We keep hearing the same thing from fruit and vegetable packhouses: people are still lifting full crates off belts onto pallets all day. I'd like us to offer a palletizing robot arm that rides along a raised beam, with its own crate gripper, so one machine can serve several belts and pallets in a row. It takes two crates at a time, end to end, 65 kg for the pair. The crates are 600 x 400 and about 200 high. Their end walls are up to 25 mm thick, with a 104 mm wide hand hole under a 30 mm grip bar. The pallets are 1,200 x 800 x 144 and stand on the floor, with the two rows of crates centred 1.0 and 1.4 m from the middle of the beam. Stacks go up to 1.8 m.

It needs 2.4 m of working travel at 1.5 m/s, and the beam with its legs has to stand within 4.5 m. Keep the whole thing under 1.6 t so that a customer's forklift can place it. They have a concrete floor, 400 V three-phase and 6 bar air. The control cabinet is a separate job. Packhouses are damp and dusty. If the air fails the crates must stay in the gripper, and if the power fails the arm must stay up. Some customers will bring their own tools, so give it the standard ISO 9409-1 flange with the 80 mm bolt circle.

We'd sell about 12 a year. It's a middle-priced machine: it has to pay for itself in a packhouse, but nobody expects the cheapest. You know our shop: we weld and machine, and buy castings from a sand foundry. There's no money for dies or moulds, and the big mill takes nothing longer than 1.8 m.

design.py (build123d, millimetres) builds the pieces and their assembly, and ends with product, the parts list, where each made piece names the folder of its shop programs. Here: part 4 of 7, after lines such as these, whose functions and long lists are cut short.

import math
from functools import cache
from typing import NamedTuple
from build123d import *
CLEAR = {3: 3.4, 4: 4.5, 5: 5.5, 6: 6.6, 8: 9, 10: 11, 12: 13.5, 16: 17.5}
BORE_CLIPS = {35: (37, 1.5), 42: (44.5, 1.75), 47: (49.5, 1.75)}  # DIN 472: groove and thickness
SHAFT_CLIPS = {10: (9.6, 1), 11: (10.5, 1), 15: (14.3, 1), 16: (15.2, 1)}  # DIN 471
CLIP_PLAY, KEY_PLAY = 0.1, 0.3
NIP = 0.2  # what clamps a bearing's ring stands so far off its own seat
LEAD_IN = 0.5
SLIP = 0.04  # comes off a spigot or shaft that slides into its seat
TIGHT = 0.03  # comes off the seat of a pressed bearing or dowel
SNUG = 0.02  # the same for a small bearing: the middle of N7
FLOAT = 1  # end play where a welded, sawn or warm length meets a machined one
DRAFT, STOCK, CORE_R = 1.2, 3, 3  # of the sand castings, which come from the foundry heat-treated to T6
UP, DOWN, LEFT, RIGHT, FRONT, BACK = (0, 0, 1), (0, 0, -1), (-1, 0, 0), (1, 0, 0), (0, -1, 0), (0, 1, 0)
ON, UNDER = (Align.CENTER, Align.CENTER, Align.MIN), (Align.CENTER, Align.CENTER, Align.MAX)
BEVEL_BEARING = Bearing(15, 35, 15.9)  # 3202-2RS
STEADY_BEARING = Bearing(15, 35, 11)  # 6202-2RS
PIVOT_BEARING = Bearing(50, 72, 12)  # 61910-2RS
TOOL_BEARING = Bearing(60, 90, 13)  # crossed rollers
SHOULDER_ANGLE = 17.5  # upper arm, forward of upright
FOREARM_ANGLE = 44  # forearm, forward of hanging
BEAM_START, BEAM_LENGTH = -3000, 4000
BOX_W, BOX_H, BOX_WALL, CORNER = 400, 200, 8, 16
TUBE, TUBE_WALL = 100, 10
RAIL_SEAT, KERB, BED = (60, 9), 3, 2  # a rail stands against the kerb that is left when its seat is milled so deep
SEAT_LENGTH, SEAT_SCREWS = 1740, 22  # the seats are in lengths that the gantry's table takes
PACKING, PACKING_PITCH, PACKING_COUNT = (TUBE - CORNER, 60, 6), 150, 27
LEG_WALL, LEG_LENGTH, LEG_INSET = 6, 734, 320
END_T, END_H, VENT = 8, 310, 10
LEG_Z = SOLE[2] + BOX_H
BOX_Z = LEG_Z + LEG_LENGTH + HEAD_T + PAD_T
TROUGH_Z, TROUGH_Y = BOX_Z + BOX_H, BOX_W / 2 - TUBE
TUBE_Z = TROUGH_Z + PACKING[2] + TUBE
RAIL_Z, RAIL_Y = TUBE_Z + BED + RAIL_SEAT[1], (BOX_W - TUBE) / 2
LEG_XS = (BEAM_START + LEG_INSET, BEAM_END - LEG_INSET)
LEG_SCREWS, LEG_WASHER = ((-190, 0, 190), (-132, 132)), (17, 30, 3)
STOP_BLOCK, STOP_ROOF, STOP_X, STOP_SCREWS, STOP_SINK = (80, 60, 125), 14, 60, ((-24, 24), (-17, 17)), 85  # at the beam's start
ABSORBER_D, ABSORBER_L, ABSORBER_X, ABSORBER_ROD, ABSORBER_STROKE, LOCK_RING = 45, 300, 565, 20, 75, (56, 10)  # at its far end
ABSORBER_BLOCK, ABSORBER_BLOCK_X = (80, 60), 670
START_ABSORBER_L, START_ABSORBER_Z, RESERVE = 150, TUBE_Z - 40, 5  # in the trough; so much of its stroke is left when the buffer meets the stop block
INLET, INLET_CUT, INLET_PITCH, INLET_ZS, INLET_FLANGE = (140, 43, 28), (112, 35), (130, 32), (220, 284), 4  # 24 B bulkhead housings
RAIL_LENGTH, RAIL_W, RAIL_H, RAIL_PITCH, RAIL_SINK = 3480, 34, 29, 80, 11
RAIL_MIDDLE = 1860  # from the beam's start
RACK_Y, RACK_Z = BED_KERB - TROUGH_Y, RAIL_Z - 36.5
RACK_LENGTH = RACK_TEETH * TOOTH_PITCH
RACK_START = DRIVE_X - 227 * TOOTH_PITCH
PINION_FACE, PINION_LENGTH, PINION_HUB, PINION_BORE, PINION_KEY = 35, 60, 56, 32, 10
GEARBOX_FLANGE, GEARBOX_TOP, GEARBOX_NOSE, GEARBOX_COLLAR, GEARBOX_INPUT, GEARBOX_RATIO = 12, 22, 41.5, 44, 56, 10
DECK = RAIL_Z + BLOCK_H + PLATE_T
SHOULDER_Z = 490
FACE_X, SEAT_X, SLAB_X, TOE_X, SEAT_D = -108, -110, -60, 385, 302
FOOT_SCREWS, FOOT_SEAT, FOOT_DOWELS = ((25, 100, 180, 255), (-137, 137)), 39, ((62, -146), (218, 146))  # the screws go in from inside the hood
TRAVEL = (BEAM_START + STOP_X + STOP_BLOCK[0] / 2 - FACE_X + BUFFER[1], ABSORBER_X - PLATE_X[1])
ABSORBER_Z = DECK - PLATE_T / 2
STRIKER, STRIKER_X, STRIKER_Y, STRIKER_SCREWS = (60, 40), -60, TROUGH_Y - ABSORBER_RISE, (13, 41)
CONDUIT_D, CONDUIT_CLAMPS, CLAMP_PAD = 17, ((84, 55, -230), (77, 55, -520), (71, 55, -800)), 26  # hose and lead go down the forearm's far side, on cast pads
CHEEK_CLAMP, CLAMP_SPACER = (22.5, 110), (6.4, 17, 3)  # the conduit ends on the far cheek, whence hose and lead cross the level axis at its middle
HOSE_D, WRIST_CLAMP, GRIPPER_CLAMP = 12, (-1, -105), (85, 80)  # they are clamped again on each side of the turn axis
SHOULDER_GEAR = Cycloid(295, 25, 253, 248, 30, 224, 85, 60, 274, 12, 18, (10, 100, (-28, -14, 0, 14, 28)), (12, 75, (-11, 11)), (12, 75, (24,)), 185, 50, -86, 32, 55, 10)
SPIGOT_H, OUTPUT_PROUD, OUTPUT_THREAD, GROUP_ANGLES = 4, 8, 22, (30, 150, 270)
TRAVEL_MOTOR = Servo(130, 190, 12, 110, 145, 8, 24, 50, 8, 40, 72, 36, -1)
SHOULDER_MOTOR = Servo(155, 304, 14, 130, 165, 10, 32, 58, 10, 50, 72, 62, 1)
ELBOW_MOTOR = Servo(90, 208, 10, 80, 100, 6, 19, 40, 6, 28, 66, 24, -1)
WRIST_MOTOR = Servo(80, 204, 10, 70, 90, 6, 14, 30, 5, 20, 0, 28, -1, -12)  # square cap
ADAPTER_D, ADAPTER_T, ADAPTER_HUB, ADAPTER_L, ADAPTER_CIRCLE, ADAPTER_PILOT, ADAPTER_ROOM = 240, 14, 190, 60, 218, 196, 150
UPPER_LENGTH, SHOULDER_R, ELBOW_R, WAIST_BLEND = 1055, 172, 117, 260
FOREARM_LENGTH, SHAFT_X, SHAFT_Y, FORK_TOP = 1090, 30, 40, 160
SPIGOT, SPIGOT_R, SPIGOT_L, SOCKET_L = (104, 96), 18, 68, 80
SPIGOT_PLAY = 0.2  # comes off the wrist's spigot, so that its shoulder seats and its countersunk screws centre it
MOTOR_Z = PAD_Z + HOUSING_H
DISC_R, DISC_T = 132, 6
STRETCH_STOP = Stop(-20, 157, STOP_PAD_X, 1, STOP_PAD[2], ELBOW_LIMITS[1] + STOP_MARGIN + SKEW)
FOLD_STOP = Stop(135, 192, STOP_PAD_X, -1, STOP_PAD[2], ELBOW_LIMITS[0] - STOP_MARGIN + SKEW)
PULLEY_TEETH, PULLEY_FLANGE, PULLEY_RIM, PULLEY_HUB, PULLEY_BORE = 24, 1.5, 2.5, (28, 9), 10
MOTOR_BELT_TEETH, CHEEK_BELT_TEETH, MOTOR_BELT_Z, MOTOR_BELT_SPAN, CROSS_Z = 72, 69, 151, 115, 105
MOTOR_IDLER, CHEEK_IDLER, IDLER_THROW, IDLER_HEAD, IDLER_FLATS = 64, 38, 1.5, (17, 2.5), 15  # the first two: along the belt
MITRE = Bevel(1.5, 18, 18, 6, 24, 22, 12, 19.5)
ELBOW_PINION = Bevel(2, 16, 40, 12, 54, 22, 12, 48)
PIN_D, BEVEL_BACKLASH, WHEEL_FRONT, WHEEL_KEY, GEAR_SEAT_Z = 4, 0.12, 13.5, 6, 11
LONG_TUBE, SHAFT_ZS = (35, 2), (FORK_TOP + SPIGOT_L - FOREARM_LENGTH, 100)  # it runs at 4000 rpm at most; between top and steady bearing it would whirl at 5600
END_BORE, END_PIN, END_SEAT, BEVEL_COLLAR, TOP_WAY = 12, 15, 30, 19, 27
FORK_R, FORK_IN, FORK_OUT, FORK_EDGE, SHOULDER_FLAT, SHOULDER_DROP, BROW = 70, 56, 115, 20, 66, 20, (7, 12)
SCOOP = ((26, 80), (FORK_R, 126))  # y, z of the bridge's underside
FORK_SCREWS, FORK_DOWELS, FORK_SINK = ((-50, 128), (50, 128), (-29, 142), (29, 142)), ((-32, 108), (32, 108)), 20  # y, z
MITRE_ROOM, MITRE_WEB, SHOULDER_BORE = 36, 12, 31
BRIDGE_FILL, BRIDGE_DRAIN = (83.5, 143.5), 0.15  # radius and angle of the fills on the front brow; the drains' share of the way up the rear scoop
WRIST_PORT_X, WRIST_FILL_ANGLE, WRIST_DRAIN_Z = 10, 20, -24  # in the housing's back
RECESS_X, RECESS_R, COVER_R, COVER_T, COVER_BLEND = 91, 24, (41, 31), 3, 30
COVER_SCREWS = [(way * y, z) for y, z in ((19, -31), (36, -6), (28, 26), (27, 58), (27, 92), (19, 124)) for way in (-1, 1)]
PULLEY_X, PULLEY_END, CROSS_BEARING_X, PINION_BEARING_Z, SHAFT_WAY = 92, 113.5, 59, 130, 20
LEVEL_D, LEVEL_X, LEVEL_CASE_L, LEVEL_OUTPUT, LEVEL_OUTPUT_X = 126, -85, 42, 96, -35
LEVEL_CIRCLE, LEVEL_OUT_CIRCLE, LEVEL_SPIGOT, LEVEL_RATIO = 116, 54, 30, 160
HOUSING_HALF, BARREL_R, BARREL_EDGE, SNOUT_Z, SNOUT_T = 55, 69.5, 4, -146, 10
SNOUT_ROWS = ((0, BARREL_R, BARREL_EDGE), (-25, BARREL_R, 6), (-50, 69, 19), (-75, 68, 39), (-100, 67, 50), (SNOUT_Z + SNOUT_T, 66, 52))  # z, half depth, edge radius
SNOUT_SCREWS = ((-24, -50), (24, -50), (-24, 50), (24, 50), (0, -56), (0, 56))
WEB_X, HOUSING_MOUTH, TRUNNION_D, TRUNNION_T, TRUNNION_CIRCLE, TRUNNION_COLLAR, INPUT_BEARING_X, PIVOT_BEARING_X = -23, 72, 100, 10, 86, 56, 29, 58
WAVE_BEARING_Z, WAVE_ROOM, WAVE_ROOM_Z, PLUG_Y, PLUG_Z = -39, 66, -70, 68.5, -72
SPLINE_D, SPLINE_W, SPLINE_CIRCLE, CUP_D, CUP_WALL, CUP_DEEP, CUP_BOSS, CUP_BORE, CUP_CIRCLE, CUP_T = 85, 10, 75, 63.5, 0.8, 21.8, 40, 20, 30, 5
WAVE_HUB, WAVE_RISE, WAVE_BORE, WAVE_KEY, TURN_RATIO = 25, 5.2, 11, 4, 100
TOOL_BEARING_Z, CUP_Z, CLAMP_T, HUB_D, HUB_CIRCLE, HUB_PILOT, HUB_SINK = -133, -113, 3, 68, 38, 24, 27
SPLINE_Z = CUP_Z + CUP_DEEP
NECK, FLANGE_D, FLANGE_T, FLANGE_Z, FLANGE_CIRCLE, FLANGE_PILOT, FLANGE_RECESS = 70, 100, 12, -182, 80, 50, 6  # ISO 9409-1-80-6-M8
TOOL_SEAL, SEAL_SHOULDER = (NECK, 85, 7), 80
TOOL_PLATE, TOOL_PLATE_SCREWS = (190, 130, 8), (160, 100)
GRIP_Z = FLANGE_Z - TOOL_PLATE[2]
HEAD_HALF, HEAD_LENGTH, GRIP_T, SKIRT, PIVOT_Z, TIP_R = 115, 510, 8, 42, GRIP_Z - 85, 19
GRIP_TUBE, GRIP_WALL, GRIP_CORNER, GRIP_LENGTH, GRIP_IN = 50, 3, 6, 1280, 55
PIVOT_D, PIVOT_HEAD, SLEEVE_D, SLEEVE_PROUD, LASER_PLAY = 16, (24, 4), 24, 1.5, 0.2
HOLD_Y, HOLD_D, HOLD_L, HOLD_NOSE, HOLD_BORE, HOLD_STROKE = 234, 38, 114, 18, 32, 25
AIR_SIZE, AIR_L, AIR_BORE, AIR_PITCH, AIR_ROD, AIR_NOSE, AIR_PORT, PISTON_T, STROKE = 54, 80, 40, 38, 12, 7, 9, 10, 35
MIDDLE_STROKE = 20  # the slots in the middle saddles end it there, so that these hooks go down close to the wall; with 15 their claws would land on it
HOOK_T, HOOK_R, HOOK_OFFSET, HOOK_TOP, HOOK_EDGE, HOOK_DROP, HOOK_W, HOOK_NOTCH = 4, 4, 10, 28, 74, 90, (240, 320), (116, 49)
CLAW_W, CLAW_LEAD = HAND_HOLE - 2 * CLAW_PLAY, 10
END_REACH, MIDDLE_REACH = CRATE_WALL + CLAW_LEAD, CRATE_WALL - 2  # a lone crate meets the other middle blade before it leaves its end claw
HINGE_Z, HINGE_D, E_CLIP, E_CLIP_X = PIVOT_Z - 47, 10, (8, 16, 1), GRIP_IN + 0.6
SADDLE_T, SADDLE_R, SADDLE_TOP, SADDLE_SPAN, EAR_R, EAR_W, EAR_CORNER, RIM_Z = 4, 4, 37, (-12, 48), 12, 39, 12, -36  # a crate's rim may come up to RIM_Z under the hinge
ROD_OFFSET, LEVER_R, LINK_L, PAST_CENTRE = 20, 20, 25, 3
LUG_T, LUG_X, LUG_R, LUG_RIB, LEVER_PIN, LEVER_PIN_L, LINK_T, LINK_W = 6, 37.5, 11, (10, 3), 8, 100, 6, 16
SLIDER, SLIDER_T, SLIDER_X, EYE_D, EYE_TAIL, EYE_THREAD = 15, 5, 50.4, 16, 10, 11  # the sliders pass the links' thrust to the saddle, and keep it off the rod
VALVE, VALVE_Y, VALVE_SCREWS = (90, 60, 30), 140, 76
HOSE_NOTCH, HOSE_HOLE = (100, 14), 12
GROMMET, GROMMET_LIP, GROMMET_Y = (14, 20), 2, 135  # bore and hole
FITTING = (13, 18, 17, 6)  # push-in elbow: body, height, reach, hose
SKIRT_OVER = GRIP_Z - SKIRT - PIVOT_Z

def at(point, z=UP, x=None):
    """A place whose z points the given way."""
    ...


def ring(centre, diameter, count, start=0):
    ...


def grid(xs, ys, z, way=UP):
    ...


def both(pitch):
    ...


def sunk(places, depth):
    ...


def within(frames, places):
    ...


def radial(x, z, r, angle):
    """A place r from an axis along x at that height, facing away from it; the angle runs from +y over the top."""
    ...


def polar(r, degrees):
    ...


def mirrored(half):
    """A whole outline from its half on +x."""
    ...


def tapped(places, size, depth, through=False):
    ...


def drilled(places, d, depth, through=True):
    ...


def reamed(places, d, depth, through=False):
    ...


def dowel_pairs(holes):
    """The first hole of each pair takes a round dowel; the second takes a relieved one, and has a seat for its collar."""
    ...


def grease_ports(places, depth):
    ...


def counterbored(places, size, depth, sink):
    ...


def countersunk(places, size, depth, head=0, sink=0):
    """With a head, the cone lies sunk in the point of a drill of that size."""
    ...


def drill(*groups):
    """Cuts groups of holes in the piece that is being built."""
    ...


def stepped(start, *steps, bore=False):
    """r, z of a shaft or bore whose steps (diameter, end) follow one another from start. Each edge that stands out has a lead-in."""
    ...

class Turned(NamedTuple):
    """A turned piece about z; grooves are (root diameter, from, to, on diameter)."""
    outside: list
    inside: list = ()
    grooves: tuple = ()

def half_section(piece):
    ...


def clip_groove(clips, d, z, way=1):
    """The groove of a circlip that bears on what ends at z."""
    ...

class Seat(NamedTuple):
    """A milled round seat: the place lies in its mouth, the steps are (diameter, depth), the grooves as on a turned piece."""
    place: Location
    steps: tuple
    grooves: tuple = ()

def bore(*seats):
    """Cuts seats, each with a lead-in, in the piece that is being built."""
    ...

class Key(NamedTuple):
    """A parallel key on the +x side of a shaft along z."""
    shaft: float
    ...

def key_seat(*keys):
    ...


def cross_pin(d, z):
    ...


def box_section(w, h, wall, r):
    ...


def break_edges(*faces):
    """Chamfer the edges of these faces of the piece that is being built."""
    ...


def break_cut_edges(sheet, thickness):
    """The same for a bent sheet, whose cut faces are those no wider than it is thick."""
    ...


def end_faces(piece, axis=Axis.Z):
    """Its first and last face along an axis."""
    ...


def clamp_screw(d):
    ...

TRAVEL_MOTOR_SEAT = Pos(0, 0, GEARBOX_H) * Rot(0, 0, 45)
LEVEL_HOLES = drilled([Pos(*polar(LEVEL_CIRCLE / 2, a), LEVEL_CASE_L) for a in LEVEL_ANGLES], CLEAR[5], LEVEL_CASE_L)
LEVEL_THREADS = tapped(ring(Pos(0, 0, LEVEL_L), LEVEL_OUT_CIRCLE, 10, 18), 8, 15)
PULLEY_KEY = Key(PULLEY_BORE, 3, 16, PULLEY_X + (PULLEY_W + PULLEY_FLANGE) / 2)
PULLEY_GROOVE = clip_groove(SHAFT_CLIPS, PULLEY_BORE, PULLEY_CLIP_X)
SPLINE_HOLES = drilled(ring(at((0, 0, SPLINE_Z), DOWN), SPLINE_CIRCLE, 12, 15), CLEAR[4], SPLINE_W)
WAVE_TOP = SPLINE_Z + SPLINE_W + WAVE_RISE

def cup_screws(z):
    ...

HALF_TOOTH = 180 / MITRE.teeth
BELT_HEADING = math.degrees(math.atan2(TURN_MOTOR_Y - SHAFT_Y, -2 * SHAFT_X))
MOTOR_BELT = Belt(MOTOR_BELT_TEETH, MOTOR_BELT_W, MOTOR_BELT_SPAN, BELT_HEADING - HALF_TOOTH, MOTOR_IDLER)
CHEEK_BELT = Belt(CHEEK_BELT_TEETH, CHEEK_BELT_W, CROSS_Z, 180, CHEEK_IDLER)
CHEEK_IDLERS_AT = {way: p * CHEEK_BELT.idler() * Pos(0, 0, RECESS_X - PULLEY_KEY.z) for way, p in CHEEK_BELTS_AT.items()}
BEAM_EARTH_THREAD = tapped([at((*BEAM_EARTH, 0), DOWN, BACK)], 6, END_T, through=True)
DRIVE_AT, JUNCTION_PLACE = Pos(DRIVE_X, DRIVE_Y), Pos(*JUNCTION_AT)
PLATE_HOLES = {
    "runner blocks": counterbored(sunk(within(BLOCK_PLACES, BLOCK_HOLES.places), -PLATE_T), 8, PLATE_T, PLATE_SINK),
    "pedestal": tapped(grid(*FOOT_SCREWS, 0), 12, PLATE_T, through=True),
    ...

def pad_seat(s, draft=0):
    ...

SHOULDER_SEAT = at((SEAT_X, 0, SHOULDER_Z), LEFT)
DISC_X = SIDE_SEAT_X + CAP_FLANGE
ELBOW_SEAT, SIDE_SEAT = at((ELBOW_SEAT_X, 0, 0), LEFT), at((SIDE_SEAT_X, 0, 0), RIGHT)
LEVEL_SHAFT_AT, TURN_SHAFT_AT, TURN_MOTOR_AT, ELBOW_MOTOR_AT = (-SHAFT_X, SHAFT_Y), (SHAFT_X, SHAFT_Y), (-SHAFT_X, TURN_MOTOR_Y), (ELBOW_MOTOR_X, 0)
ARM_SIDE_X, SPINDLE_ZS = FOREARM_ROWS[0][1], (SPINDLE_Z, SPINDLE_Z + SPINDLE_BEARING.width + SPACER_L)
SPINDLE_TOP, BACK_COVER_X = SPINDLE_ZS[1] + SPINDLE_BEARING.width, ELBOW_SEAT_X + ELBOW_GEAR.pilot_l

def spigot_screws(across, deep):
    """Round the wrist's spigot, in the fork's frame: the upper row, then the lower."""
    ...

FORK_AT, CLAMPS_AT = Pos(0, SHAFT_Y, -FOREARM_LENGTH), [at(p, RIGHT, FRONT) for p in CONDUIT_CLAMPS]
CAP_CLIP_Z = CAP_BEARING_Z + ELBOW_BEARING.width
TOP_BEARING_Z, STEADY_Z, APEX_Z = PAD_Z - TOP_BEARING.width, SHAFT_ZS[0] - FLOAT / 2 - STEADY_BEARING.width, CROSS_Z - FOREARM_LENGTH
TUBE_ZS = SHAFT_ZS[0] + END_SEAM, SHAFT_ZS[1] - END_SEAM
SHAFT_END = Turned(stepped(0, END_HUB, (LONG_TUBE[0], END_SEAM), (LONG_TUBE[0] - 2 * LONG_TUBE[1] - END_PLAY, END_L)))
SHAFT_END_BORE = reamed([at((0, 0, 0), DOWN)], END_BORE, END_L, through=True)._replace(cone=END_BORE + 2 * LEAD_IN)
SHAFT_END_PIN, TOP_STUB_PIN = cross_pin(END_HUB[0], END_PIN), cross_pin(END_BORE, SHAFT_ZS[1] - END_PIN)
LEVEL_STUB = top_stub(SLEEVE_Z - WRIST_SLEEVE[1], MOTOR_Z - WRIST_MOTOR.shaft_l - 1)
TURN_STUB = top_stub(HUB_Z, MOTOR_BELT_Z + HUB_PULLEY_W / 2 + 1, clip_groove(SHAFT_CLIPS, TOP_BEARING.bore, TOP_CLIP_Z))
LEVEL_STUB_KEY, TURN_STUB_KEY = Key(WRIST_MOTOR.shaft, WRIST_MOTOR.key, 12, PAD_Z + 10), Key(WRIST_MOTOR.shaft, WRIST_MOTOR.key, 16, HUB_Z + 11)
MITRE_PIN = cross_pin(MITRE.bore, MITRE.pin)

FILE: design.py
MITRE_SEAT = MITRE.bore - SLIP / 2, MITRE.back
LOWER_STUB = Turned(stepped(GEAR_SEAT_Z, MITRE_SEAT, (BEVEL_COLLAR, PINION_BEARING_Z - CROSS_Z + 2), (BEVEL_BEARING.bore, SHAFT_ZS[0] - APEX_Z), (END_BORE - SLIP, SHAFT_ZS[0] + END_SEAT - APEX_Z)),
                    grooves=(clip_groove(SHAFT_CLIPS, BEVEL_BEARING.bore, PINION_BEARING_Z - CROSS_Z + 2 + BEVEL_BEARING.width), clip_groove(SHAFT_CLIPS, STEADY_BEARING.bore, STEADY_Z - APEX_Z, -1)))
LOWER_STUB_PIN = cross_pin(END_BORE, SHAFT_ZS[0] + END_PIN - APEX_Z)


def pulley_shaft(apex, bearing):
    """From a mitre gear at x = apex through a bearing at x = bearing to the pulley in the cheek."""
    groove = PULLEY_GROOVE[0], PULLEY_GROOVE[1] - apex, PULLEY_GROOVE[2] - apex, PULLEY_BORE
    return Turned(stepped(GEAR_SEAT_Z, MITRE_SEAT, (BEVEL_COLLAR, bearing - apex), (BEVEL_BEARING.bore, PULLEY_X - apex), (PULLEY_BORE, PULLEY_END - apex)),
                  grooves=(clip_groove(SHAFT_CLIPS, BEVEL_BEARING.bore, bearing - apex + BEVEL_BEARING.width), groove))


CROSS_SHAFT, INPUT_SHAFT = pulley_shaft(SHAFT_X, CROSS_BEARING_X), pulley_shaft(0, INPUT_BEARING_X)
CROSS_SHAFT_KEY = PULLEY_KEY._replace(z=PULLEY_KEY.z - SHAFT_X)
WAVE_SHAFT = Turned(stepped(GEAR_SEAT_Z, MITRE_SEAT, (BEVEL_COLLAR, -WAVE_BEARING_Z), (BEVEL_BEARING.bore, -WAVE_TOP), (WAVE_BORE, 3 - SPLINE_Z)),
                    grooves=(clip_groove(SHAFT_CLIPS, BEVEL_BEARING.bore, BEVEL_BEARING.width - WAVE_BEARING_Z), clip_groove(SHAFT_CLIPS, WAVE_BORE, -SPLINE_Z)))
WAVE_SHAFT_KEY = Key(WAVE_BORE, WAVE_KEY, 10, -(WAVE_TOP + SPLINE_Z) / 2)


def make_long_shaft():
    with BuildPart() as tube:
        with BuildSketch(Plane.XY.offset(TUBE_ZS[0])):
            Circle(LONG_TUBE[0] / 2)
            Circle(LONG_TUBE[0] / 2 - LONG_TUBE[1], mode=Mode.SUBTRACT)
        extrude(amount=TUBE_ZS[1] - TUBE_ZS[0])
    return tube.part


def make_shaft_end():
    with BuildPart() as end:
        revolve(half_section(SHAFT_END), Axis.Z)
        drill(SHAFT_END_BORE)
        drill(SHAFT_END_PIN)
    return end.part


def make_level_stub():
    with BuildPart() as stub:
        revolve(half_section(LEVEL_STUB), Axis.Z)
        key_seat(LEVEL_STUB_KEY)
        drill(TOP_STUB_PIN)
    return stub.part


def make_turn_stub():
    with BuildPart() as stub:
        revolve(half_section(TURN_STUB), Axis.Z)
        key_seat(TURN_STUB_KEY)
        drill(TOP_STUB_PIN)
    return stub.part


def make_lower_stub():
    with BuildPart() as stub:
        revolve(half_section(LOWER_STUB), Axis.Z)
        drill(MITRE_PIN, LOWER_STUB_PIN)
    return stub.part


def make_cross_shaft():
    with BuildPart() as shaft:
        revolve(half_section(CROSS_SHAFT), Axis.Z)
        key_seat(CROSS_SHAFT_KEY)
        drill(MITRE_PIN)
    return shaft.part


def make_input_shaft():
    with BuildPart() as shaft:
        revolve(half_section(INPUT_SHAFT), Axis.Z)
        key_seat(PULLEY_KEY)
        drill(MITRE_PIN)
    return shaft.part


def make_wave_shaft():
    with BuildPart() as shaft:
        revolve(half_section(WAVE_SHAFT), Axis.Z)
        key_seat(WAVE_SHAFT_KEY)
        drill(MITRE_PIN)
    return shaft.part


# ---------------------------------------------------------------- wrist fork: z from the wrist axis toward the elbow
SPIGOT_TOP, STUB_BEARING_Z = FORK_TOP + SPIGOT_L, PINION_BEARING_Z + 2
BROW_OUTLINE = ((FORK_R, FORK_TOP - BROW[1]), (FORK_R - BROW[0], FORK_TOP))


def bearing_seat(place, depth, through, *more_grooves):
    """For a bevel shaft's bearing: it stands on a shoulder, under a circlip."""
    return Seat(place, ((BEVEL_BEARING.outside, depth), (SHOULDER_BORE, through)), (clip_groove(BORE_CLIPS, BEVEL_BEARING.outside, BEVEL_BEARING.width - depth), *more_grooves))


def on_side(way, x, spots, out=1):
    """Places on the near (-1) or far (1) side of the wrist, facing outward or (out = -1) inward."""
    return [at((way * x, y, z), (way * out, 0, 0)) for y, z in spots]


STEADY_GROOVE = clip_groove(BORE_CLIPS, STEADY_BEARING.outside, STEADY_Z - SHAFT_ZS[0], -1)
BRIDGE_SEATS = [*(bearing_seat(Pos(x, 0, SPIGOT_TOP), SPIGOT_TOP - STUB_BEARING_Z, SPIGOT_TOP - CROSS_Z, STEADY_GROOVE) for x in both(2 * SHAFT_X)),
                *(Seat(*on_side(way, FORK_IN, [(0, CROSS_Z)]), ((MITRE_ROOM, FORK_IN - MITRE_WEB),)) for way in (-1, 1))]
BRIDGE_HOLES = {
    "fork screws": drilled(on_side(1, FORK_IN, FORK_SCREWS), CLEAR[8], 2 * FORK_IN),
    **dowel_pairs(reamed(on_side(1, FORK_IN, FORK_DOWELS) + on_side(-1, FORK_IN, FORK_DOWELS), 8 - TIGHT, 12)),
    "spigot": tapped(spigot_screws((SPIGOT[0] - SPIGOT_PLAY) / 2, (SPIGOT[1] - SPIGOT_PLAY) / 2), 6, 17)}
SCOOP_LINE = Edge.make_line(*((0, *p) for p in SCOOP))
BRIDGE_PORTS = (grease_ports([radial(x, CROSS_Z, *BRIDGE_FILL) for x in both(2 * SHAFT_X)], BRIDGE_FILL[0] - MITRE_ROOM / 3),
                grease_ports([at(SCOOP_LINE @ BRIDGE_DRAIN + (x, 0, 0), (SCOOP_LINE % 0).cross(Vector(RIGHT))) for x in both(2 * SHAFT_X)], MITRE_ROOM))
LEVEL_SEAT, CHEEK_CLAMP_AT = at((LEVEL_X, 0, 0), RIGHT), at((FORK_OUT + CLAMP_SPACER[2], *CHEEK_CLAMP), RIGHT, BACK)
CHEEK_SEATS = {
    -1: [Seat(*on_side(-1, FORK_IN, [(0, 0)], -1), ((LEVEL_D, -LEVEL_X - FORK_IN), (SHAFT_WAY, RECESS_X - FORK_IN)))],
    1: [Seat(*on_side(1, FORK_IN, [(0, 0)], -1), ((PIVOT_BEARING.outside - TIGHT, PIVOT_BEARING_X + PIVOT_BEARING.width - FORK_IN), (PIVOT_BEARING.outside - 7, PIVOT_BEARING_X + PIVOT_BEARING.width + 3 - FORK_IN), (SHAFT_WAY, RECESS_X - FORK_IN)))]}
CROSS_SEATS = {way: bearing_seat(*on_side(way, RECESS_X, [(0, CROSS_Z)]), RECESS_X - CROSS_BEARING_X, RECESS_X - FORK_IN) for way in (-1, 1)}
CHEEK_HOLES = {way: {"cover": tapped(on_side(way, FORK_OUT, COVER_SCREWS), 3, 7), "dowels": reamed(on_side(way, FORK_IN, FORK_DOWELS, -1), 8, 12),
                     "idler": tapped([CHEEK_IDLERS_AT[way] * Pos(-IDLER_THROW, 0)], 5, 11)} for way in (-1, 1)}
CHEEK_HOLES[-1] |= {"fork screws": tapped(on_side(-1, FORK_IN, FORK_SCREWS, -1), 8, 32), "reducer": tapped(sunk(within(LEVEL_SEAT, LEVEL_HOLES.places), LEVEL_CASE_L), 5, 10)}
CHEEK_HOLES[1] |= {"fork screws": counterbored(on_side(1, FORK_OUT, FORK_SCREWS), 8, FORK_OUT - FORK_IN, FORK_SINK), "clamp": tapped(sunk([CHEEK_CLAMP_AT * clamp_screw(CONDUIT_D)], CLAMP_SPACER[2]), 6, 13)}
COVER_HOLES = countersunk([Pos(*p, COVER_T) for p in COVER_SCREWS], 3, COVER_T)


@cache
def bridge_body():
    with BuildPart() as bridge:
        with BuildSketch(Plane.YZ):
            Polygon(*mirrored([*SCOOP, *BROW_OUTLINE]), align=None)
        extrude(amount=FORK_IN, both=True)
        with BuildSketch(Plane.XY.offset(FORK_TOP)):
            RectangleRounded(SPIGOT[0] - SPIGOT_PLAY, SPIGOT[1] - SPIGOT_PLAY, SPIGOT_R)
        extrude(amount=SPIGOT_L)
        chamfer(bridge.faces().sort_by(Axis.Z)[-1].edges(), 2 * LEAD_IN)
    return bridge.part


def make_wrist_bridge():
    with BuildPart() as bridge:
        add(bridge_body())
        bore(*BRIDGE_SEATS)
        drill(*BRIDGE_HOLES.values(), *BRIDGE_PORTS)
    return bridge.part


def cheek_outline(x):
    with BuildSketch(Plane.YZ.offset(x)) as outline:
        Circle(FORK_R)
        Rectangle(2 * FORK_R, FORK_TOP, align=(Align.CENTER, Align.MIN))
    return outline.sketch


def belt_recess(x):
    with BuildSketch(Plane.YZ.offset(x)) as recess:
        SlotCenterPoint((0, CROSS_Z / 2), (0, CROSS_Z), 2 * RECESS_R)
    return recess.sketch


@cache
def cheek_body(way):
    with BuildPart() as cheek:
        extrude(cheek_outline(way * FORK_IN), way * (FORK_OUT - FORK_IN))
        fillet([e for e in cheek.edges() if abs(e.center().X) > FORK_OUT - 1 and e.center().Z < FORK_TOP - 1], FORK_EDGE)
        with BuildSketch(Plane.XZ):  # the sloping shoulder
            Polygon((way * SHOULDER_FLAT, FORK_TOP), (way * FORK_OUT, FORK_TOP - SHOULDER_DROP), (way * FORK_OUT, FORK_TOP), align=None)
        extrude(amount=FORK_R, both=True, mode=Mode.SUBTRACT)
        with BuildSketch(Plane.YZ):
            Polygon(*BROW_OUTLINE, (FORK_R, FORK_TOP), align=None)
            mirror(about=Plane.YZ)
        extrude(amount=FORK_OUT, both=True, mode=Mode.SUBTRACT)
    return cheek.part


def cheek(way):
    with BuildPart() as side:
        add(cheek_body(way))
        extrude(belt_recess(way * RECESS_X), way * (FORK_OUT - RECESS_X), mode=Mode.SUBTRACT)
        bore(CROSS_SEATS[way], *CHEEK_SEATS[way])
        drill(*CHEEK_HOLES[way].values())
    return side.part


def make_near_cheek():
    return cheek(-1)


def make_far_cheek():
    return cheek(1)


def make_belt_cover():
    with BuildPart() as cover:
        with BuildSketch() as keyhole:
            Circle(COVER_R[0])
            with Locations((0, CROSS_Z / 2)):
                SlotCenterToCenter(CROSS_Z, 2 * COVER_R[1], rotation=90)
            fillet([v for v in keyhole.vertices() if 1 < v.Y < COVER_R[0]], COVER_BLEND)
        extrude(amount=COVER_T)
        drill(COVER_HOLES)
    return cover.part


# ---------------------------------------------------------------- wrist housing and tool flange: z from the wrist axis
SNOUT_END, TRUNNION_X = SNOUT_Z + SNOUT_T, HOUSING_HALF - TRUNNION_T
TOOL_BEARING_TOP = TOOL_BEARING_Z + TOOL_BEARING.width
WRIST_SEATS = {
    "level unit": Seat(at((-HOUSING_HALF, 0, 0), LEFT), ((LEVEL_D + 2, HOUSING_HALF + LEVEL_OUTPUT_X), (LEVEL_SPIGOT, HOUSING_HALF + WEB_X))),
    "trunnion": Seat(at((HOUSING_HALF, 0, 0), RIGHT), ((TRUNNION_D + 1, TRUNNION_T), (HOUSING_MOUTH, HOUSING_HALF - WEB_X))),
    "turning set": Seat(at((0, 0, SNOUT_END), DOWN), ((TOOL_BEARING.outside, TOOL_BEARING_TOP - SNOUT_END), (SPLINE_D, SPLINE_Z + SPLINE_W - SNOUT_END), (WAVE_ROOM, WAVE_ROOM_Z - SNOUT_END))),
    "wave shaft": bearing_seat(at((0, 0, WAVE_ROOM_Z), DOWN), WAVE_BEARING_Z - WAVE_ROOM_Z, -WAVE_ROOM_Z - 2 * MITRE_WEB)}
TRUNNION = Turned(stepped(INPUT_BEARING_X - 3, (HOUSING_MOUTH - SLIP, TRUNNION_X), (TRUNNION_D, HOUSING_HALF), (TRUNNION_COLLAR, PIVOT_BEARING_X - FLOAT / 2), (PIVOT_BEARING.bore, PIVOT_BEARING_X + PIVOT_BEARING.width)),
                  stepped(INPUT_BEARING_X - 3, (SHOULDER_BORE, INPUT_BEARING_X), (BEVEL_BEARING.outside, PIVOT_BEARING_X + PIVOT_BEARING.width), bore=True),
                  (clip_groove(BORE_CLIPS, BEVEL_BEARING.outside, INPUT_BEARING_X + BEVEL_BEARING.width),))
TRUNNION_HOLES = counterbored(ring(Pos(0, 0, HOUSING_HALF), TRUNNION_CIRCLE, 6, 30), 5, TRUNNION_T, 5)
WRIST_CLAMP_AT = at((HOUSING_HALF, *WRIST_CLAMP), RIGHT, BACK)
WRIST_HOLES = {
    "clamp": tapped([WRIST_CLAMP_AT * clamp_screw(HOSE_D)], 6, 10),
    "level unit": drilled(sunk(within(LEVEL_SEAT, LEVEL_THREADS.places), LEVEL_OUTPUT_X - WEB_X), CLEAR[8], WEB_X - LEVEL_OUTPUT_X),
    "trunnion": tapped(sunk(within(at((0, 0, 0), RIGHT), TRUNNION_HOLES.places), TRUNNION_T), 5, 13),
    "spline": tapped(sunk(SPLINE_HOLES.places, SPLINE_W), 4, 8),
    "seal plate": tapped([at((*p, SNOUT_END), DOWN) for p in SNOUT_SCREWS], 5, 13)}
WRIST_PORTS = (grease_ports([at((0, -PLUG_Y, PLUG_Z), FRONT)], PLUG_Y - WAVE_ROOM / 4),
               grease_ports([radial(WRIST_PORT_X, 0, BARREL_R, WRIST_FILL_ANGLE), at((WRIST_PORT_X, BARREL_R, WRIST_DRAIN_Z), BACK)], BARREL_R - HOUSING_MOUTH / 4))
SEAL_SEAT = Seat(at((0, 0, SNOUT_Z), DOWN), ((TOOL_SEAL[1], TOOL_SEAL[2]), (SEAL_SHOULDER, TOOL_BEARING_Z - SNOUT_Z)))
SEAL_PLATE_HOLES = counterbored([at((*p, SNOUT_Z), DOWN) for p in SNOUT_SCREWS], 5, SNOUT_T, 5)
OUTPUT_HUB = Turned(stepped(TOOL_BEARING_Z + NIP, (TOOL_BEARING.bore, TOOL_BEARING_TOP), (HUB_D, CUP_Z), (CUP_BORE - SLIP, CUP_Z + SPIGOT_H)),
                    stepped(TOOL_BEARING_Z + NIP, (HUB_PILOT, TOOL_BEARING_Z + SPIGOT_H + 1), (0, CUP_Z + SPIGOT_H), bore=True))
OUTPUT_HUB_HOLES = tapped(cup_screws(CUP_Z), 6, 10), tapped(ring(at((0, 0, TOOL_BEARING_Z + NIP), DOWN), HUB_CIRCLE, 8, 22.5), 5, 11)
CLAMP_RING_HOLES = drilled(cup_screws(CLAMP_T), CLEAR[6], CLAMP_T)
TOOL_FLANGE = Turned(stepped(FLANGE_Z, (FLANGE_D, FLANGE_Z + FLANGE_T), (NECK, TOOL_BEARING_Z), (HUB_PILOT - SLIP, TOOL_BEARING_Z + SPIGOT_H)),
                     stepped(FLANGE_Z, (FLANGE_PILOT, FLANGE_Z + FLANGE_RECESS), (0, TOOL_BEARING_Z + SPIGOT_H), bore=True))
FLANGE_FACE = at((0, 0, FLANGE_Z), DOWN)
TOOL_FLANGE_HOLES = {
    "hub": counterbored(ring(FLANGE_FACE * Pos(0, 0, -FLANGE_RECESS), HUB_CIRCLE, 8, 22.5), 5, TOOL_BEARING_Z - FLANGE_Z - FLANGE_RECESS, HUB_SINK),
    "tool": tapped(ring(FLANGE_FACE, FLANGE_CIRCLE, 6, 30), 8, FLANGE_T, through=True),
    "dowel": reamed(ring(FLANGE_FACE, FLANGE_CIRCLE, 1), 8, FLANGE_T, through=True)}


def snout_section(z, half, r):
    with BuildSketch(Plane.XY.offset(z)) as section:
        RectangleRounded(2 * HOUSING_HALF, 2 * half, r)
    return section.sketch


@cache
def wrist_body():
    sections = [snout_section(*row) for row in SNOUT_ROWS]
    half = sections[0].face().split(Plane.XZ)
    with BuildPart() as body:
        loft(sections)
        revolve(half, Axis((0, 0, 0), LEFT), 180)
    return body.part


def make_wrist_housing():
    with BuildPart() as housing:
        add(wrist_body())
        bore(*WRIST_SEATS.values())
        drill(*WRIST_HOLES.values(), *WRIST_PORTS)
    return housing.part


def make_trunnion():
    with BuildPart() as trunnion:
        revolve(half_section(TRUNNION), Axis.Z)
        drill(TRUNNION_HOLES)
    return trunnion.part


def make_seal_plate():
    """Its spigot clamps the tool bearing's outer ring; liquid gasket fills the seam."""
    with BuildPart() as plate:
        extrude(snout_section(SNOUT_Z, *SNOUT_ROWS[-1][1:]), SNOUT_T - NIP)
        with Locations((0, 0, SNOUT_Z)):
            Cylinder((TOOL_BEARING.outside - SLIP) / 2, TOOL_BEARING_Z - SNOUT_Z, align=ON)
        chamfer(plate.faces().sort_by(Axis.Z)[-1].edges(), LEAD_IN)
        bore(SEAL_SEAT)
        drill(SEAL_PLATE_HOLES)
    return plate.part


def make_output_hub():
    with BuildPart() as hub:
        revolve(half_section(OUTPUT_HUB), Axis.Z)
        drill(*OUTPUT_HUB_HOLES)
    return hub.part


def make_clamp_ring():
    with BuildPart() as clamp:
        with BuildSketch():
            Circle(CUP_BOSS / 2)
            Circle(CUP_BORE / 2, mode=Mode.SUBTRACT)
        extrude(amount=CLAMP_T)
        drill(CLAMP_RING_HOLES)
    return clamp.part


def make_tool_flange():
    with BuildPart() as flange:
        revolve(half_section(TOOL_FLANGE), Axis.Z)
        drill(*TOOL_FLANGE_HOLES.values())
    return flange.part


# ---------------------------------------------------------------- gripper
HEAD_AT = Pos(0, 0, GRIP_Z - GRIP_T)
TOOL_PLATE_HOLES = {
    "flange": countersunk(ring(at((0, 0, 0), DOWN), FLANGE_CIRCLE, 6, 30), 8, TOOL_PLATE[2]),
    "gripper": countersunk(grid(*map(both, TOOL_PLATE_SCREWS), TOOL_PLATE[2]), 8, TOOL_PLATE[2]),
    "dowel": reamed(ring(at((0, 0, 0), DOWN), FLANGE_CIRCLE, 1), 8 - TIGHT, TOOL_PLATE[2], through=True)}
GRIPPER_CLAMP_AT, GROMMET_AT = at((*GRIPPER_CLAMP, GRIP_T), UP, LEFT), Pos(GRIPPER_CLAMP[0], GROMMET_Y)
HEAD_HOLES = {
    "clamp": tapped([GRIPPER_CLAMP_AT * clamp_screw(HOSE_D)], 6, GRIP_T, through=True),
    "tool plate": tapped(grid(*map(both, TOOL_PLATE_SCREWS), GRIP_T), 8, GRIP_T, through=True),
    "dowel": reamed(TOOL_PLATE_HOLES["dowel"].places, 8, GRIP_T, through=True),
    "cylinders": tapped(grid([0], both(2 * HOLD_Y), GRIP_T), 22, GRIP_T, through=True),
    "valves": tapped(grid(both(VALVE_SCREWS), [VALVE_Y], 0, DOWN), 5, GRIP_T, through=True)}
GRIP_TUBE_HOLE = drilled([Pos(0, 0, GRIP_TUBE / 2)], SLEEVE_D, GRIP_TUBE)
HOLD_HOSE_Y = HOLD_Y - HOLD_D / 2 - FITTING[1] + FITTING[0] / 2
SLEEVE_L = GRIP_TUBE + 2 * SLEEVE_PROUD
PIVOT_SLEEVE = Turned(stepped(0, (SLEEVE_D - SLIP, SLEEVE_L)), stepped(0, (PIVOT_D, SLEEVE_L), bore=True))
PIVOT_CLIP_X = GRIP_IN - SLEEVE_PROUD - FLOAT / 2
PIVOT_PIN = Turned(stepped(PIVOT_CLIP_X - 4, (PIVOT_D - SLIP, HEAD_HALF), (PIVOT_HEAD[0], HEAD_HALF + PIVOT_HEAD[1])), grooves=(clip_groove(SHAFT_CLIPS, PIVOT_D, PIVOT_CLIP_X, -1),))
HINGE_PIN = Turned(stepped(-GRIP_IN - 5, (HINGE_D - SLIP, GRIP_IN + 5)), grooves=tuple((E_CLIP[0], *sorted((way * E_CLIP_X, way * (E_CLIP_X + E_CLIP[2] + CLIP_PLAY / 2))), HINGE_D) for way in (-1, 1)))
SADDLE_SCREWS = grid(both(AIR_PITCH), [ROD_OFFSET + y for y in both(AIR_PITCH)], SADDLE_TOP - SADDLE_T, DOWN)
SADDLE_ROOT = PIVOT_Z - GRIP_TUBE / 2 - HINGE_Z
# the toggle, from the hinge: y outward, z up
LINK_RUN, LINK_RISE = polar(LINK_L, PAST_CENTRE)

LEVER_SHUT = ROD_OFFSET - LINK_RUN, -math.sqrt(LEVER_R ** 2 - (ROD_OFFSET - LINK_RUN) ** 2)
EYE_SHUT = LEVER_SHUT[1] - LINK_RISE
EYE_OPEN = EYE_SHUT + STROKE
EYE_NECK = SADDLE_TOP - AIR_NOSE - EYE_OPEN
ROD_EYE = Turned(stepped(-EYE_TAIL, (EYE_D, EYE_NECK), (8, EYE_NECK + EYE_THREAD)), grooves=((6, EYE_NECK, EYE_NECK + 2, 8),))
ROD_EYE_HOLE = drilled([at((EYE_D / 2, 0, 0), RIGHT)], HINGE_D + 0.5, EYE_D)
LUG_HOLES = reamed([Pos(0, 0, LUG_T)], HINGE_D, LUG_T, through=True), reamed([Pos(*LEVER_SHUT, LUG_T)], LEVER_PIN - TIGHT, LUG_T, through=True)
LINK_HOLES = reamed([Pos(0, 0, LINK_T)], LEVER_PIN + SLIP, LINK_T, through=True), reamed([Pos(LINK_L, 0, LINK_T)], HINGE_D, LINK_T, through=True)
SLIDER_HOLE = reamed([Pos(0, 0, SLIDER_T)], HINGE_D - SLIP - SNUG, SLIDER_T, through=True)  # pressed on, so that the pin stands still and the links turn on it


def opened(stroke):
    """From the hinge, with the rod drawn in so far: the hook's swing, and the place of its links."""
    eye = EYE_SHUT + stroke
    reach = math.hypot(ROD_OFFSET, eye)
    lever = math.degrees(math.atan2(eye, ROD_OFFSET) - math.acos((LEVER_R ** 2 + reach ** 2 - LINK_L ** 2) / (2 * LEVER_R * reach)))
    y, z = polar(LEVER_R, lever)
    swing = lever - math.degrees(math.atan2(*reversed(LEVER_SHUT)))
    return Rot(swing, 0, 0), at((0, y, z), RIGHT, BACK) * Rot(0, 0, math.degrees(math.atan2(eye - z, ROD_OFFSET - y)))


def make_tool_plate():
    """It stays on the flange; the gripper comes off by four screws from above."""
    with BuildPart() as plate:
        with BuildSketch():
            RectangleRounded(*TOOL_PLATE[:2], GRIP_T)
        extrude(amount=TOOL_PLATE[2])
        drill(*TOOL_PLATE_HOLES.values())
    return plate.part


def make_gripper_plate():
    with BuildPart() as plate:
        with BuildSketch():
            Rectangle(2 * HEAD_HALF, HEAD_LENGTH)
            with Locations(GROMMET_AT):
                Circle(GROMMET[1] / 2, mode=Mode.SUBTRACT)
            with GridLocations(0, 2 * HOLD_HOSE_Y, 1, 2):
                Circle(HOSE_HOLE / 2, mode=Mode.SUBTRACT)
        extrude(amount=GRIP_T)
        break_edges(end_faces(plate)[1])
        drill(*HEAD_HOLES.values())
    return plate.part


def make_gripper_cheek():
    """From the pivot; y points up."""
    top, half = GRIP_Z - GRIP_T - PIVOT_Z, HEAD_LENGTH / 2
    touch = polar(TIP_R, math.degrees(math.atan2(SKIRT_OVER, half) - math.acos(TIP_R / math.hypot(SKIRT_OVER, half))))
    with BuildPart() as side:
        with BuildSketch():
            Polygon(*mirrored([touch, (half, SKIRT_OVER), (half, top)]), align=None)
            Circle(TIP_R)
            Circle((PIVOT_D + LASER_PLAY) / 2, mode=Mode.SUBTRACT)
        extrude(amount=GRIP_T)
        break_edges(*end_faces(side))
    return side.part


def make_end_strip():
    with BuildPart() as strip:
        with BuildSketch():
            Rectangle(2 * (HEAD_HALF - GRIP_T), SKIRT - GRIP_T)
            with Locations((0, (GRIP_T - SKIRT) / 2)):
                RectangleRounded(HOSE_NOTCH[0], 2 * HOSE_NOTCH[1], GRIP_T / 2, mode=Mode.SUBTRACT)
        extrude(amount=GRIP_T)
    return strip.part


def make_gripper_tube():
    with BuildPart() as tube:
        extrude(box_section(GRIP_TUBE, GRIP_TUBE, GRIP_WALL, GRIP_CORNER), GRIP_LENGTH / 2, both=True)
        break_edges(*end_faces(tube, Axis.X))
        drill(GRIP_TUBE_HOLE)
    return tube.part


TIE_VENT = drilled([at((0, 0, -GRIP_TUBE / 2), DOWN)], VENT / 2, GRIP_WALL)


def make_gripper_tie():
    with BuildPart() as tie:
        extrude(box_section(GRIP_TUBE, GRIP_TUBE, GRIP_WALL, GRIP_CORNER), GRIP_IN, both=True)
        drill(TIE_VENT)
    return tie.part


def make_pivot_sleeve():
    with BuildPart() as sleeve:
        revolve(half_section(PIVOT_SLEEVE), Axis.Z)
    return sleeve.part


def make_pivot_pin():
    with BuildPart() as pin:
        revolve(half_section(PIVOT_PIN), Axis.Z)
    return pin.part


def make_hinge_pin():
    with BuildPart() as pin:
        revolve(half_section(HINGE_PIN), Axis.Z)
    return pin.part


def make_rod_eye():
    with BuildPart() as eye:
        revolve(half_section(ROD_EYE), Axis.Z)
        drill(ROD_EYE_HOLE)
    return eye.part


def saddle_side(stroke):
    """From the hinge: x outward, y up. The slot guides a slider, and in a middle saddle it also ends the opening stroke."""
    with BuildSketch() as side:
        Polygon((-EAR_R, SADDLE_TOP), (-EAR_R, RIM_Z), (EAR_W, RIM_Z), (EAR_W, SADDLE_ROOT / 2), (SADDLE_SPAN[1], SADDLE_ROOT), (SADDLE_SPAN[1], SADDLE_TOP), align=None)
        fillet(side.vertices().group_by(Axis.Y)[0], EAR_CORNER)
        Circle((HINGE_D + LASER_PLAY) / 2, mode=Mode.SUBTRACT)
        with Locations((ROD_OFFSET, EYE_SHUT + stroke / 2)):
            RectangleRounded(SLIDER + LASER_PLAY, stroke + SLIDER + FLOAT, FLOAT, mode=Mode.SUBTRACT)
    return side.sketch


def hook_saddle(stroke):
    with BuildPart() as saddle:
        with BuildSketch(Plane.XZ):
            with Locations((0, SADDLE_TOP - GRIP_IN)):
                RectangleRounded(2 * GRIP_IN, 2 * GRIP_IN, SADDLE_R + SADDLE_T)
                RectangleRounded(2 * (GRIP_IN - SADDLE_T), 2 * (GRIP_IN - SADDLE_T), SADDLE_R, mode=Mode.SUBTRACT)
        extrude(amount=GRIP_IN, both=True)
        extrude(Plane.YZ * saddle_side(stroke), GRIP_IN, both=True, mode=Mode.INTERSECT)
        drill(drilled(SADDLE_SCREWS, CLEAR[6], SADDLE_T), drilled([Pos(0, ROD_OFFSET, SADDLE_TOP)], EYE_D + 2, SADDLE_T))
    return saddle.part


def make_saddle():
    return hook_saddle(STROKE)


def make_middle_saddle():
    return hook_saddle(MIDDLE_STROKE)


def make_hook_lug():
    """From the hinge, shut: x outward, y up. Its foot is a rib on the blade's back, and its waist clears the rod's pin."""
    back, heel, clear = HOOK_OFFSET + HOOK_T, (LEVER_SHUT[0], LEVER_SHUT[1] - LINK_W / 2), HINGE_D / 2 + 2 * FLOAT
    with BuildPart() as lug:
        with BuildSketch():
            Circle(LUG_R)
            with Locations(LEVER_SHUT):
                Circle(LINK_W / 2)
            Polygon((-LUG_R, 0), (LEVER_SHUT[0] - LINK_W / 2, LEVER_SHUT[1]), LEVER_SHUT, heel, (HOOK_OFFSET, RIM_Z), (HOOK_OFFSET, -HOOK_NOTCH[1]), (back, -HOOK_NOTCH[1]), (back, -HOOK_EDGE),
                    (back + LUG_RIB[1], -HOOK_EDGE), (back + LUG_RIB[0], -HOOK_NOTCH[1]), (back + LUG_RIB[0], EYE_SHUT - 2 * clear), (ROD_OFFSET - clear, EYE_SHUT - clear / 2), (LUG_R, 0), align=None)
        extrude(amount=LUG_T)
        drill(*LUG_HOLES)
    return lug.part


def make_toggle_link():
    with BuildPart() as link:
        with BuildSketch():
            SlotCenterPoint((LINK_L / 2, 0), (LINK_L, 0), LINK_W)
        extrude(amount=LINK_T)
        drill(*LINK_HOLES)
    return link.part


def make_slider():
    with BuildPart() as slider:
        with BuildSketch():
            RectangleRounded(SLIDER, SLIDER, 2 * FLOAT)
        extrude(amount=SLIDER_T)
        drill(SLIDER_HOLE)
    return slider.part


def blade_outline():
    """Its half on +x, from the claw's root upward; the notch passes the saddle."""
    return [(CLAW_W / 2, -HOOK_EDGE), (HOOK_W[1] / 2, -HOOK_EDGE), (HOOK_W[0] / 2, -HOOK_TOP), (HOOK_NOTCH[0] / 2, -HOOK_TOP), (HOOK_NOTCH[0] / 2, -HOOK_NOTCH[1])]


def hook(reach):
    """From the hinge, shut: the blade stands at the crate's wall, and the claw, whose cut corners centre the crate, fills the hand hole's width."""
    outer, tip = HOOK_OFFSET + HOOK_T, HOOK_OFFSET - reach
    with BuildPart() as plate:
        with BuildSketch(Plane.YZ) as section:
            Polygon((outer, -HOOK_EDGE), (HOOK_OFFSET, -HOOK_EDGE), (HOOK_OFFSET, HOOK_T - HOOK_DROP), (tip, HOOK_T - HOOK_DROP), (tip, -HOOK_DROP), (outer, -HOOK_DROP), align=None)
            fillet(section.vertices().sort_by_distance((outer, -HOOK_DROP))[0], HOOK_R + HOOK_T)
            fillet(section.vertices().sort_by_distance((HOOK_OFFSET, HOOK_T - HOOK_DROP))[0], HOOK_R)
        extrude(amount=CLAW_W / 2, both=True)
        chamfer(plate.edges().filter_by(Axis.Z).group_by(Axis.Y)[0], CLAW_LEAD)
        with BuildSketch(Plane.XZ.offset(-outer)):
            Polygon(*mirrored(blade_outline()), align=None)
        extrude(amount=HOOK_T)
        break_cut_edges(plate, HOOK_T)
    return plate.part


def make_hook_plate():
    return hook(END_REACH)


def make_middle_hook_plate():
    return hook(MIDDLE_REACH)


# ================================================================ where everything stands
CARRIAGE = Pos(0, 0, DECK)
UPPER = CARRIAGE * Pos(0, 0, SHOULDER_Z) * Rot(SHOULDER_ANGLE, 0, 0)
FOREARM = Pos((UPPER * Pos(0, 0, UPPER_LENGTH)).position) * Rot(-FOREARM_ANGLE, 0, 0)
FORK = FOREARM * FORK_AT
WRIST = Pos(FORK.position)
SIDES = [Rot(0, 0, 0), Rot(0, 0, 180)]

BEAM = Pos(BEAM_START, 0, BOX_Z + BOX_H / 2)
TUBES = [Pos(BEAM_START, y, TROUGH_Z + PACKING[2] + TUBE / 2) for y in both(2 * RAIL_Y)]
RAILS = grid([BEAM_START + RAIL_MIDDLE], both(2 * RAIL_Y), RAIL_Z)
RAIL_SEATS = [rail * Pos(x, 0, -RAIL_SEAT[1]) * side for x in both(SEAT_SCREWS * RAIL_PITCH) for rail, side in zip(RAILS, SIDES)]
RACK_AT = Pos(RACK_START, RACK_Y, RACK_Z)
LEDGE_AT = RACK_AT * Pos(RACK_LENGTH / 2, 0)
PACKINGS = [at((BEAM_START + BEAM_LENGTH / 2 + (k - PACKING_COUNT // 2) * PACKING_PITCH, y, TROUGH_Z + PACKING[2] / 2), UP, BACK) for k in range(PACKING_COUNT) for y in both(BOX_W - PACKING[0])]
STOP_AT, ABSORBER_AT = Pos(BEAM_START + STOP_X, RAIL_Y, TUBE_Z), at((ABSORBER_X, -RAIL_Y, ABSORBER_Z), RIGHT)
START_ABSORBER_AT = at((TRAVEL[0] + STRIKER_X - RESERVE, STRIKER_Y, START_ABSORBER_Z), LEFT)
ABSORBER_BLOCKS = [Pos(ABSORBER_BLOCK_X, -RAIL_Y, TUBE_Z), at((START_ABSORBER_AT.position.X - START_ABSORBER_L / 2, TROUGH_Y, START_ABSORBER_Z), FRONT)]
CONNECTOR_PLATE = at((BEAM_START, 0, BOX_Z), LEFT, FRONT)
INLETS = within(CONNECTOR_PLATE, [Pos(0, z, END_T) for z in INLET_ZS])
LEG_HEADS = grid(LEG_XS, [0], LEG_Z + LEG_LENGTH)
LEG_WASHERS = within(LEG_HEADS, grid(*LEG_SCREWS, 0, DOWN))
EARTHS = {"frame": CONNECTOR_PLATE * BEAM_EARTH_THREAD.places[0], "carriage": CARRIAGE * PLATE_HOLES["earth"].places[0]}

DRIVE = CARRIAGE * DRIVE_AT
FOOT_WASHERS = within(CARRIAGE, grid(*FOOT_SCREWS, FOOT_SEAT))
END_WASHER_AT = DRIVE * at((0, 0, -GEARBOX_NOSE - PINION_LENGTH), DOWN)
SHOULDER = CARRIAGE * SHOULDER_SEAT
ADAPTER_AT = CARRIAGE * at((SEAT_X + SHOULDER_GEAR.pilot_l, 0, SHOULDER_Z), RIGHT)
CAP_AT, ELBOW_SHAFT_AT, DISC_AT = FOREARM * SIDE_SEAT, FOREARM * at((0, 0, 0), RIGHT), FOREARM * at((DISC_X, 0, 0), RIGHT)
WRAP_AT = DISC_AT * Pos(0, 0, DISC_T)
STOP_PADS = within(FOREARM, [pad_seat(STRETCH_STOP), pad_seat(FOLD_STOP, DRAFT)])
PINION_SHAFT_AT = FOREARM * Pos(*ELBOW_MOTOR_AT) * Rot(0, 0, 180 / ELBOW_PINION.teeth)
BACK_COVER_AT = ELBOW_SHAFT_AT * Pos(0, 0, BACK_COVER_X)
STACK_TOPS = {"elbow_shaft": CAP_AT * Pos(0, 0, CAP_CLIP_Z), "elbow_rotor": PINION_SHAFT_AT * Pos(0, 0, SPINDLE_TOP)}
SPINDLE_BEARINGS = [PINION_SHAFT_AT * Pos(0, 0, z) for z in SPINDLE_ZS]

LEVEL_SHAFT, TURN_SHAFT = (FOREARM * Pos(*p) * Rot(0, 0, HALF_TOOTH) for p in (LEVEL_SHAFT_AT, TURN_SHAFT_AT))
TURN_ROTOR = FOREARM * Pos(*TURN_MOTOR_AT) * Rot(0, 0, BELT_HEADING - MOTOR_BELT.second_groove())
LEVEL_CROSS, TURN_CROSS = (FORK * at((way * SHAFT_X, 0, CROSS_Z), (way, 0, 0)) for way in (-1, 1))
LEVEL_INPUT, TURN_INPUT = (FORK * at((0, 0, 0), way, DOWN) * Rot(0, 0, CHEEK_BELT.second_groove()) for way in (LEFT, RIGHT))
WAVE_ANGLE = HALF_TOOTH - CHEEK_BELT.second_groove() + FOREARM_ANGLE
WAVE = WRIST * at((0, 0, 0), DOWN) * Rot(0, 0, WAVE_ANGLE)
TRUNNION_AT = WRIST * at((0, 0, 0), RIGHT)
COVERS = [FORK * at((way * FORK_OUT, 0, 0), (way, 0, 0), (0, way, 0)) for way in (-1, 1)]
FLIP = Rot(180, 0, 0)

MOTORS = {  # kind, body and place of the case, place of the rotor
    "travel": (TRAVEL_MOTOR, "carriage", DRIVE * TRAVEL_MOTOR_SEAT, DRIVE * TRAVEL_MOTOR_SEAT),
    "shoulder": (SHOULDER_MOTOR, "carriage", ADAPTER_AT * Pos(0, 0, ADAPTER_L) * SIDES[1], ADAPTER_AT * Pos(0, 0, ADAPTER_L) * SIDES[1]),
    "elbow": (ELBOW_MOTOR, "forearm", FOREARM * Pos(*ELBOW_MOTOR_AT, MOTOR_Z), PINION_SHAFT_AT * Pos(0, 0, MOTOR_Z)),
    "level": (WRIST_MOTOR, "forearm", FOREARM * Pos(*LEVEL_SHAFT_AT, MOTOR_Z) * Rot(0, 0, 90), LEVEL_SHAFT * Pos(0, 0, MOTOR_Z)),
    "turn": (WRIST_MOTOR, "forearm", FOREARM * Pos(*TURN_MOTOR_AT, MOTOR_Z), TURN_ROTOR * Pos(0, 0, MOTOR_Z))}
BEVEL_BEARINGS = {  # the shaft's body: the body of its seat, and the place of the bearing's face toward the gear
    "level_rotor": ("forearm", LEVEL_SHAFT * Pos(0, 0, STUB_BEARING_Z - FOREARM_LENGTH)),
    "turn_shaft": ("forearm", TURN_SHAFT * Pos(0, 0, STUB_BEARING_Z - FOREARM_LENGTH)),
    "level_cross": ("forearm", LEVEL_CROSS * Pos(0, 0, CROSS_BEARING_X - SHAFT_X)),
    "turn_cross": ("forearm", TURN_CROSS * Pos(0, 0, CROSS_BEARING_X - SHAFT_X)),
    "turn_input": ("wrist", TURN_INPUT * Pos(0, 0, INPUT_BEARING_X)),
    "wave_shaft": ("wrist", WAVE * Pos(0, 0, -WAVE_BEARING_Z))}
MITRES = {"level_rotor": LEVEL_SHAFT * Pos(0, 0, APEX_Z), "turn_shaft": TURN_SHAFT * Pos(0, 0, APEX_Z), "level_cross": LEVEL_CROSS, "turn_cross": TURN_CROSS, "turn_input": TURN_INPUT, "wave_shaft": WAVE}
LONG_SHAFTS = {"level_rotor": LEVEL_SHAFT, "turn_shaft": TURN_SHAFT}
SHAFT_ENDS = {body: [p * Pos(0, 0, SHAFT_ZS[0]), p * Pos(0, 0, SHAFT_ZS[1]) * FLIP] for body, p in LONG_SHAFTS.items()}
PULLEY_SHAFTS = {"level_cross": LEVEL_CROSS * Pos(0, 0, -SHAFT_X), "turn_cross": TURN_CROSS * Pos(0, 0, -SHAFT_X), "level_input": LEVEL_INPUT, "turn_input": TURN_INPUT}
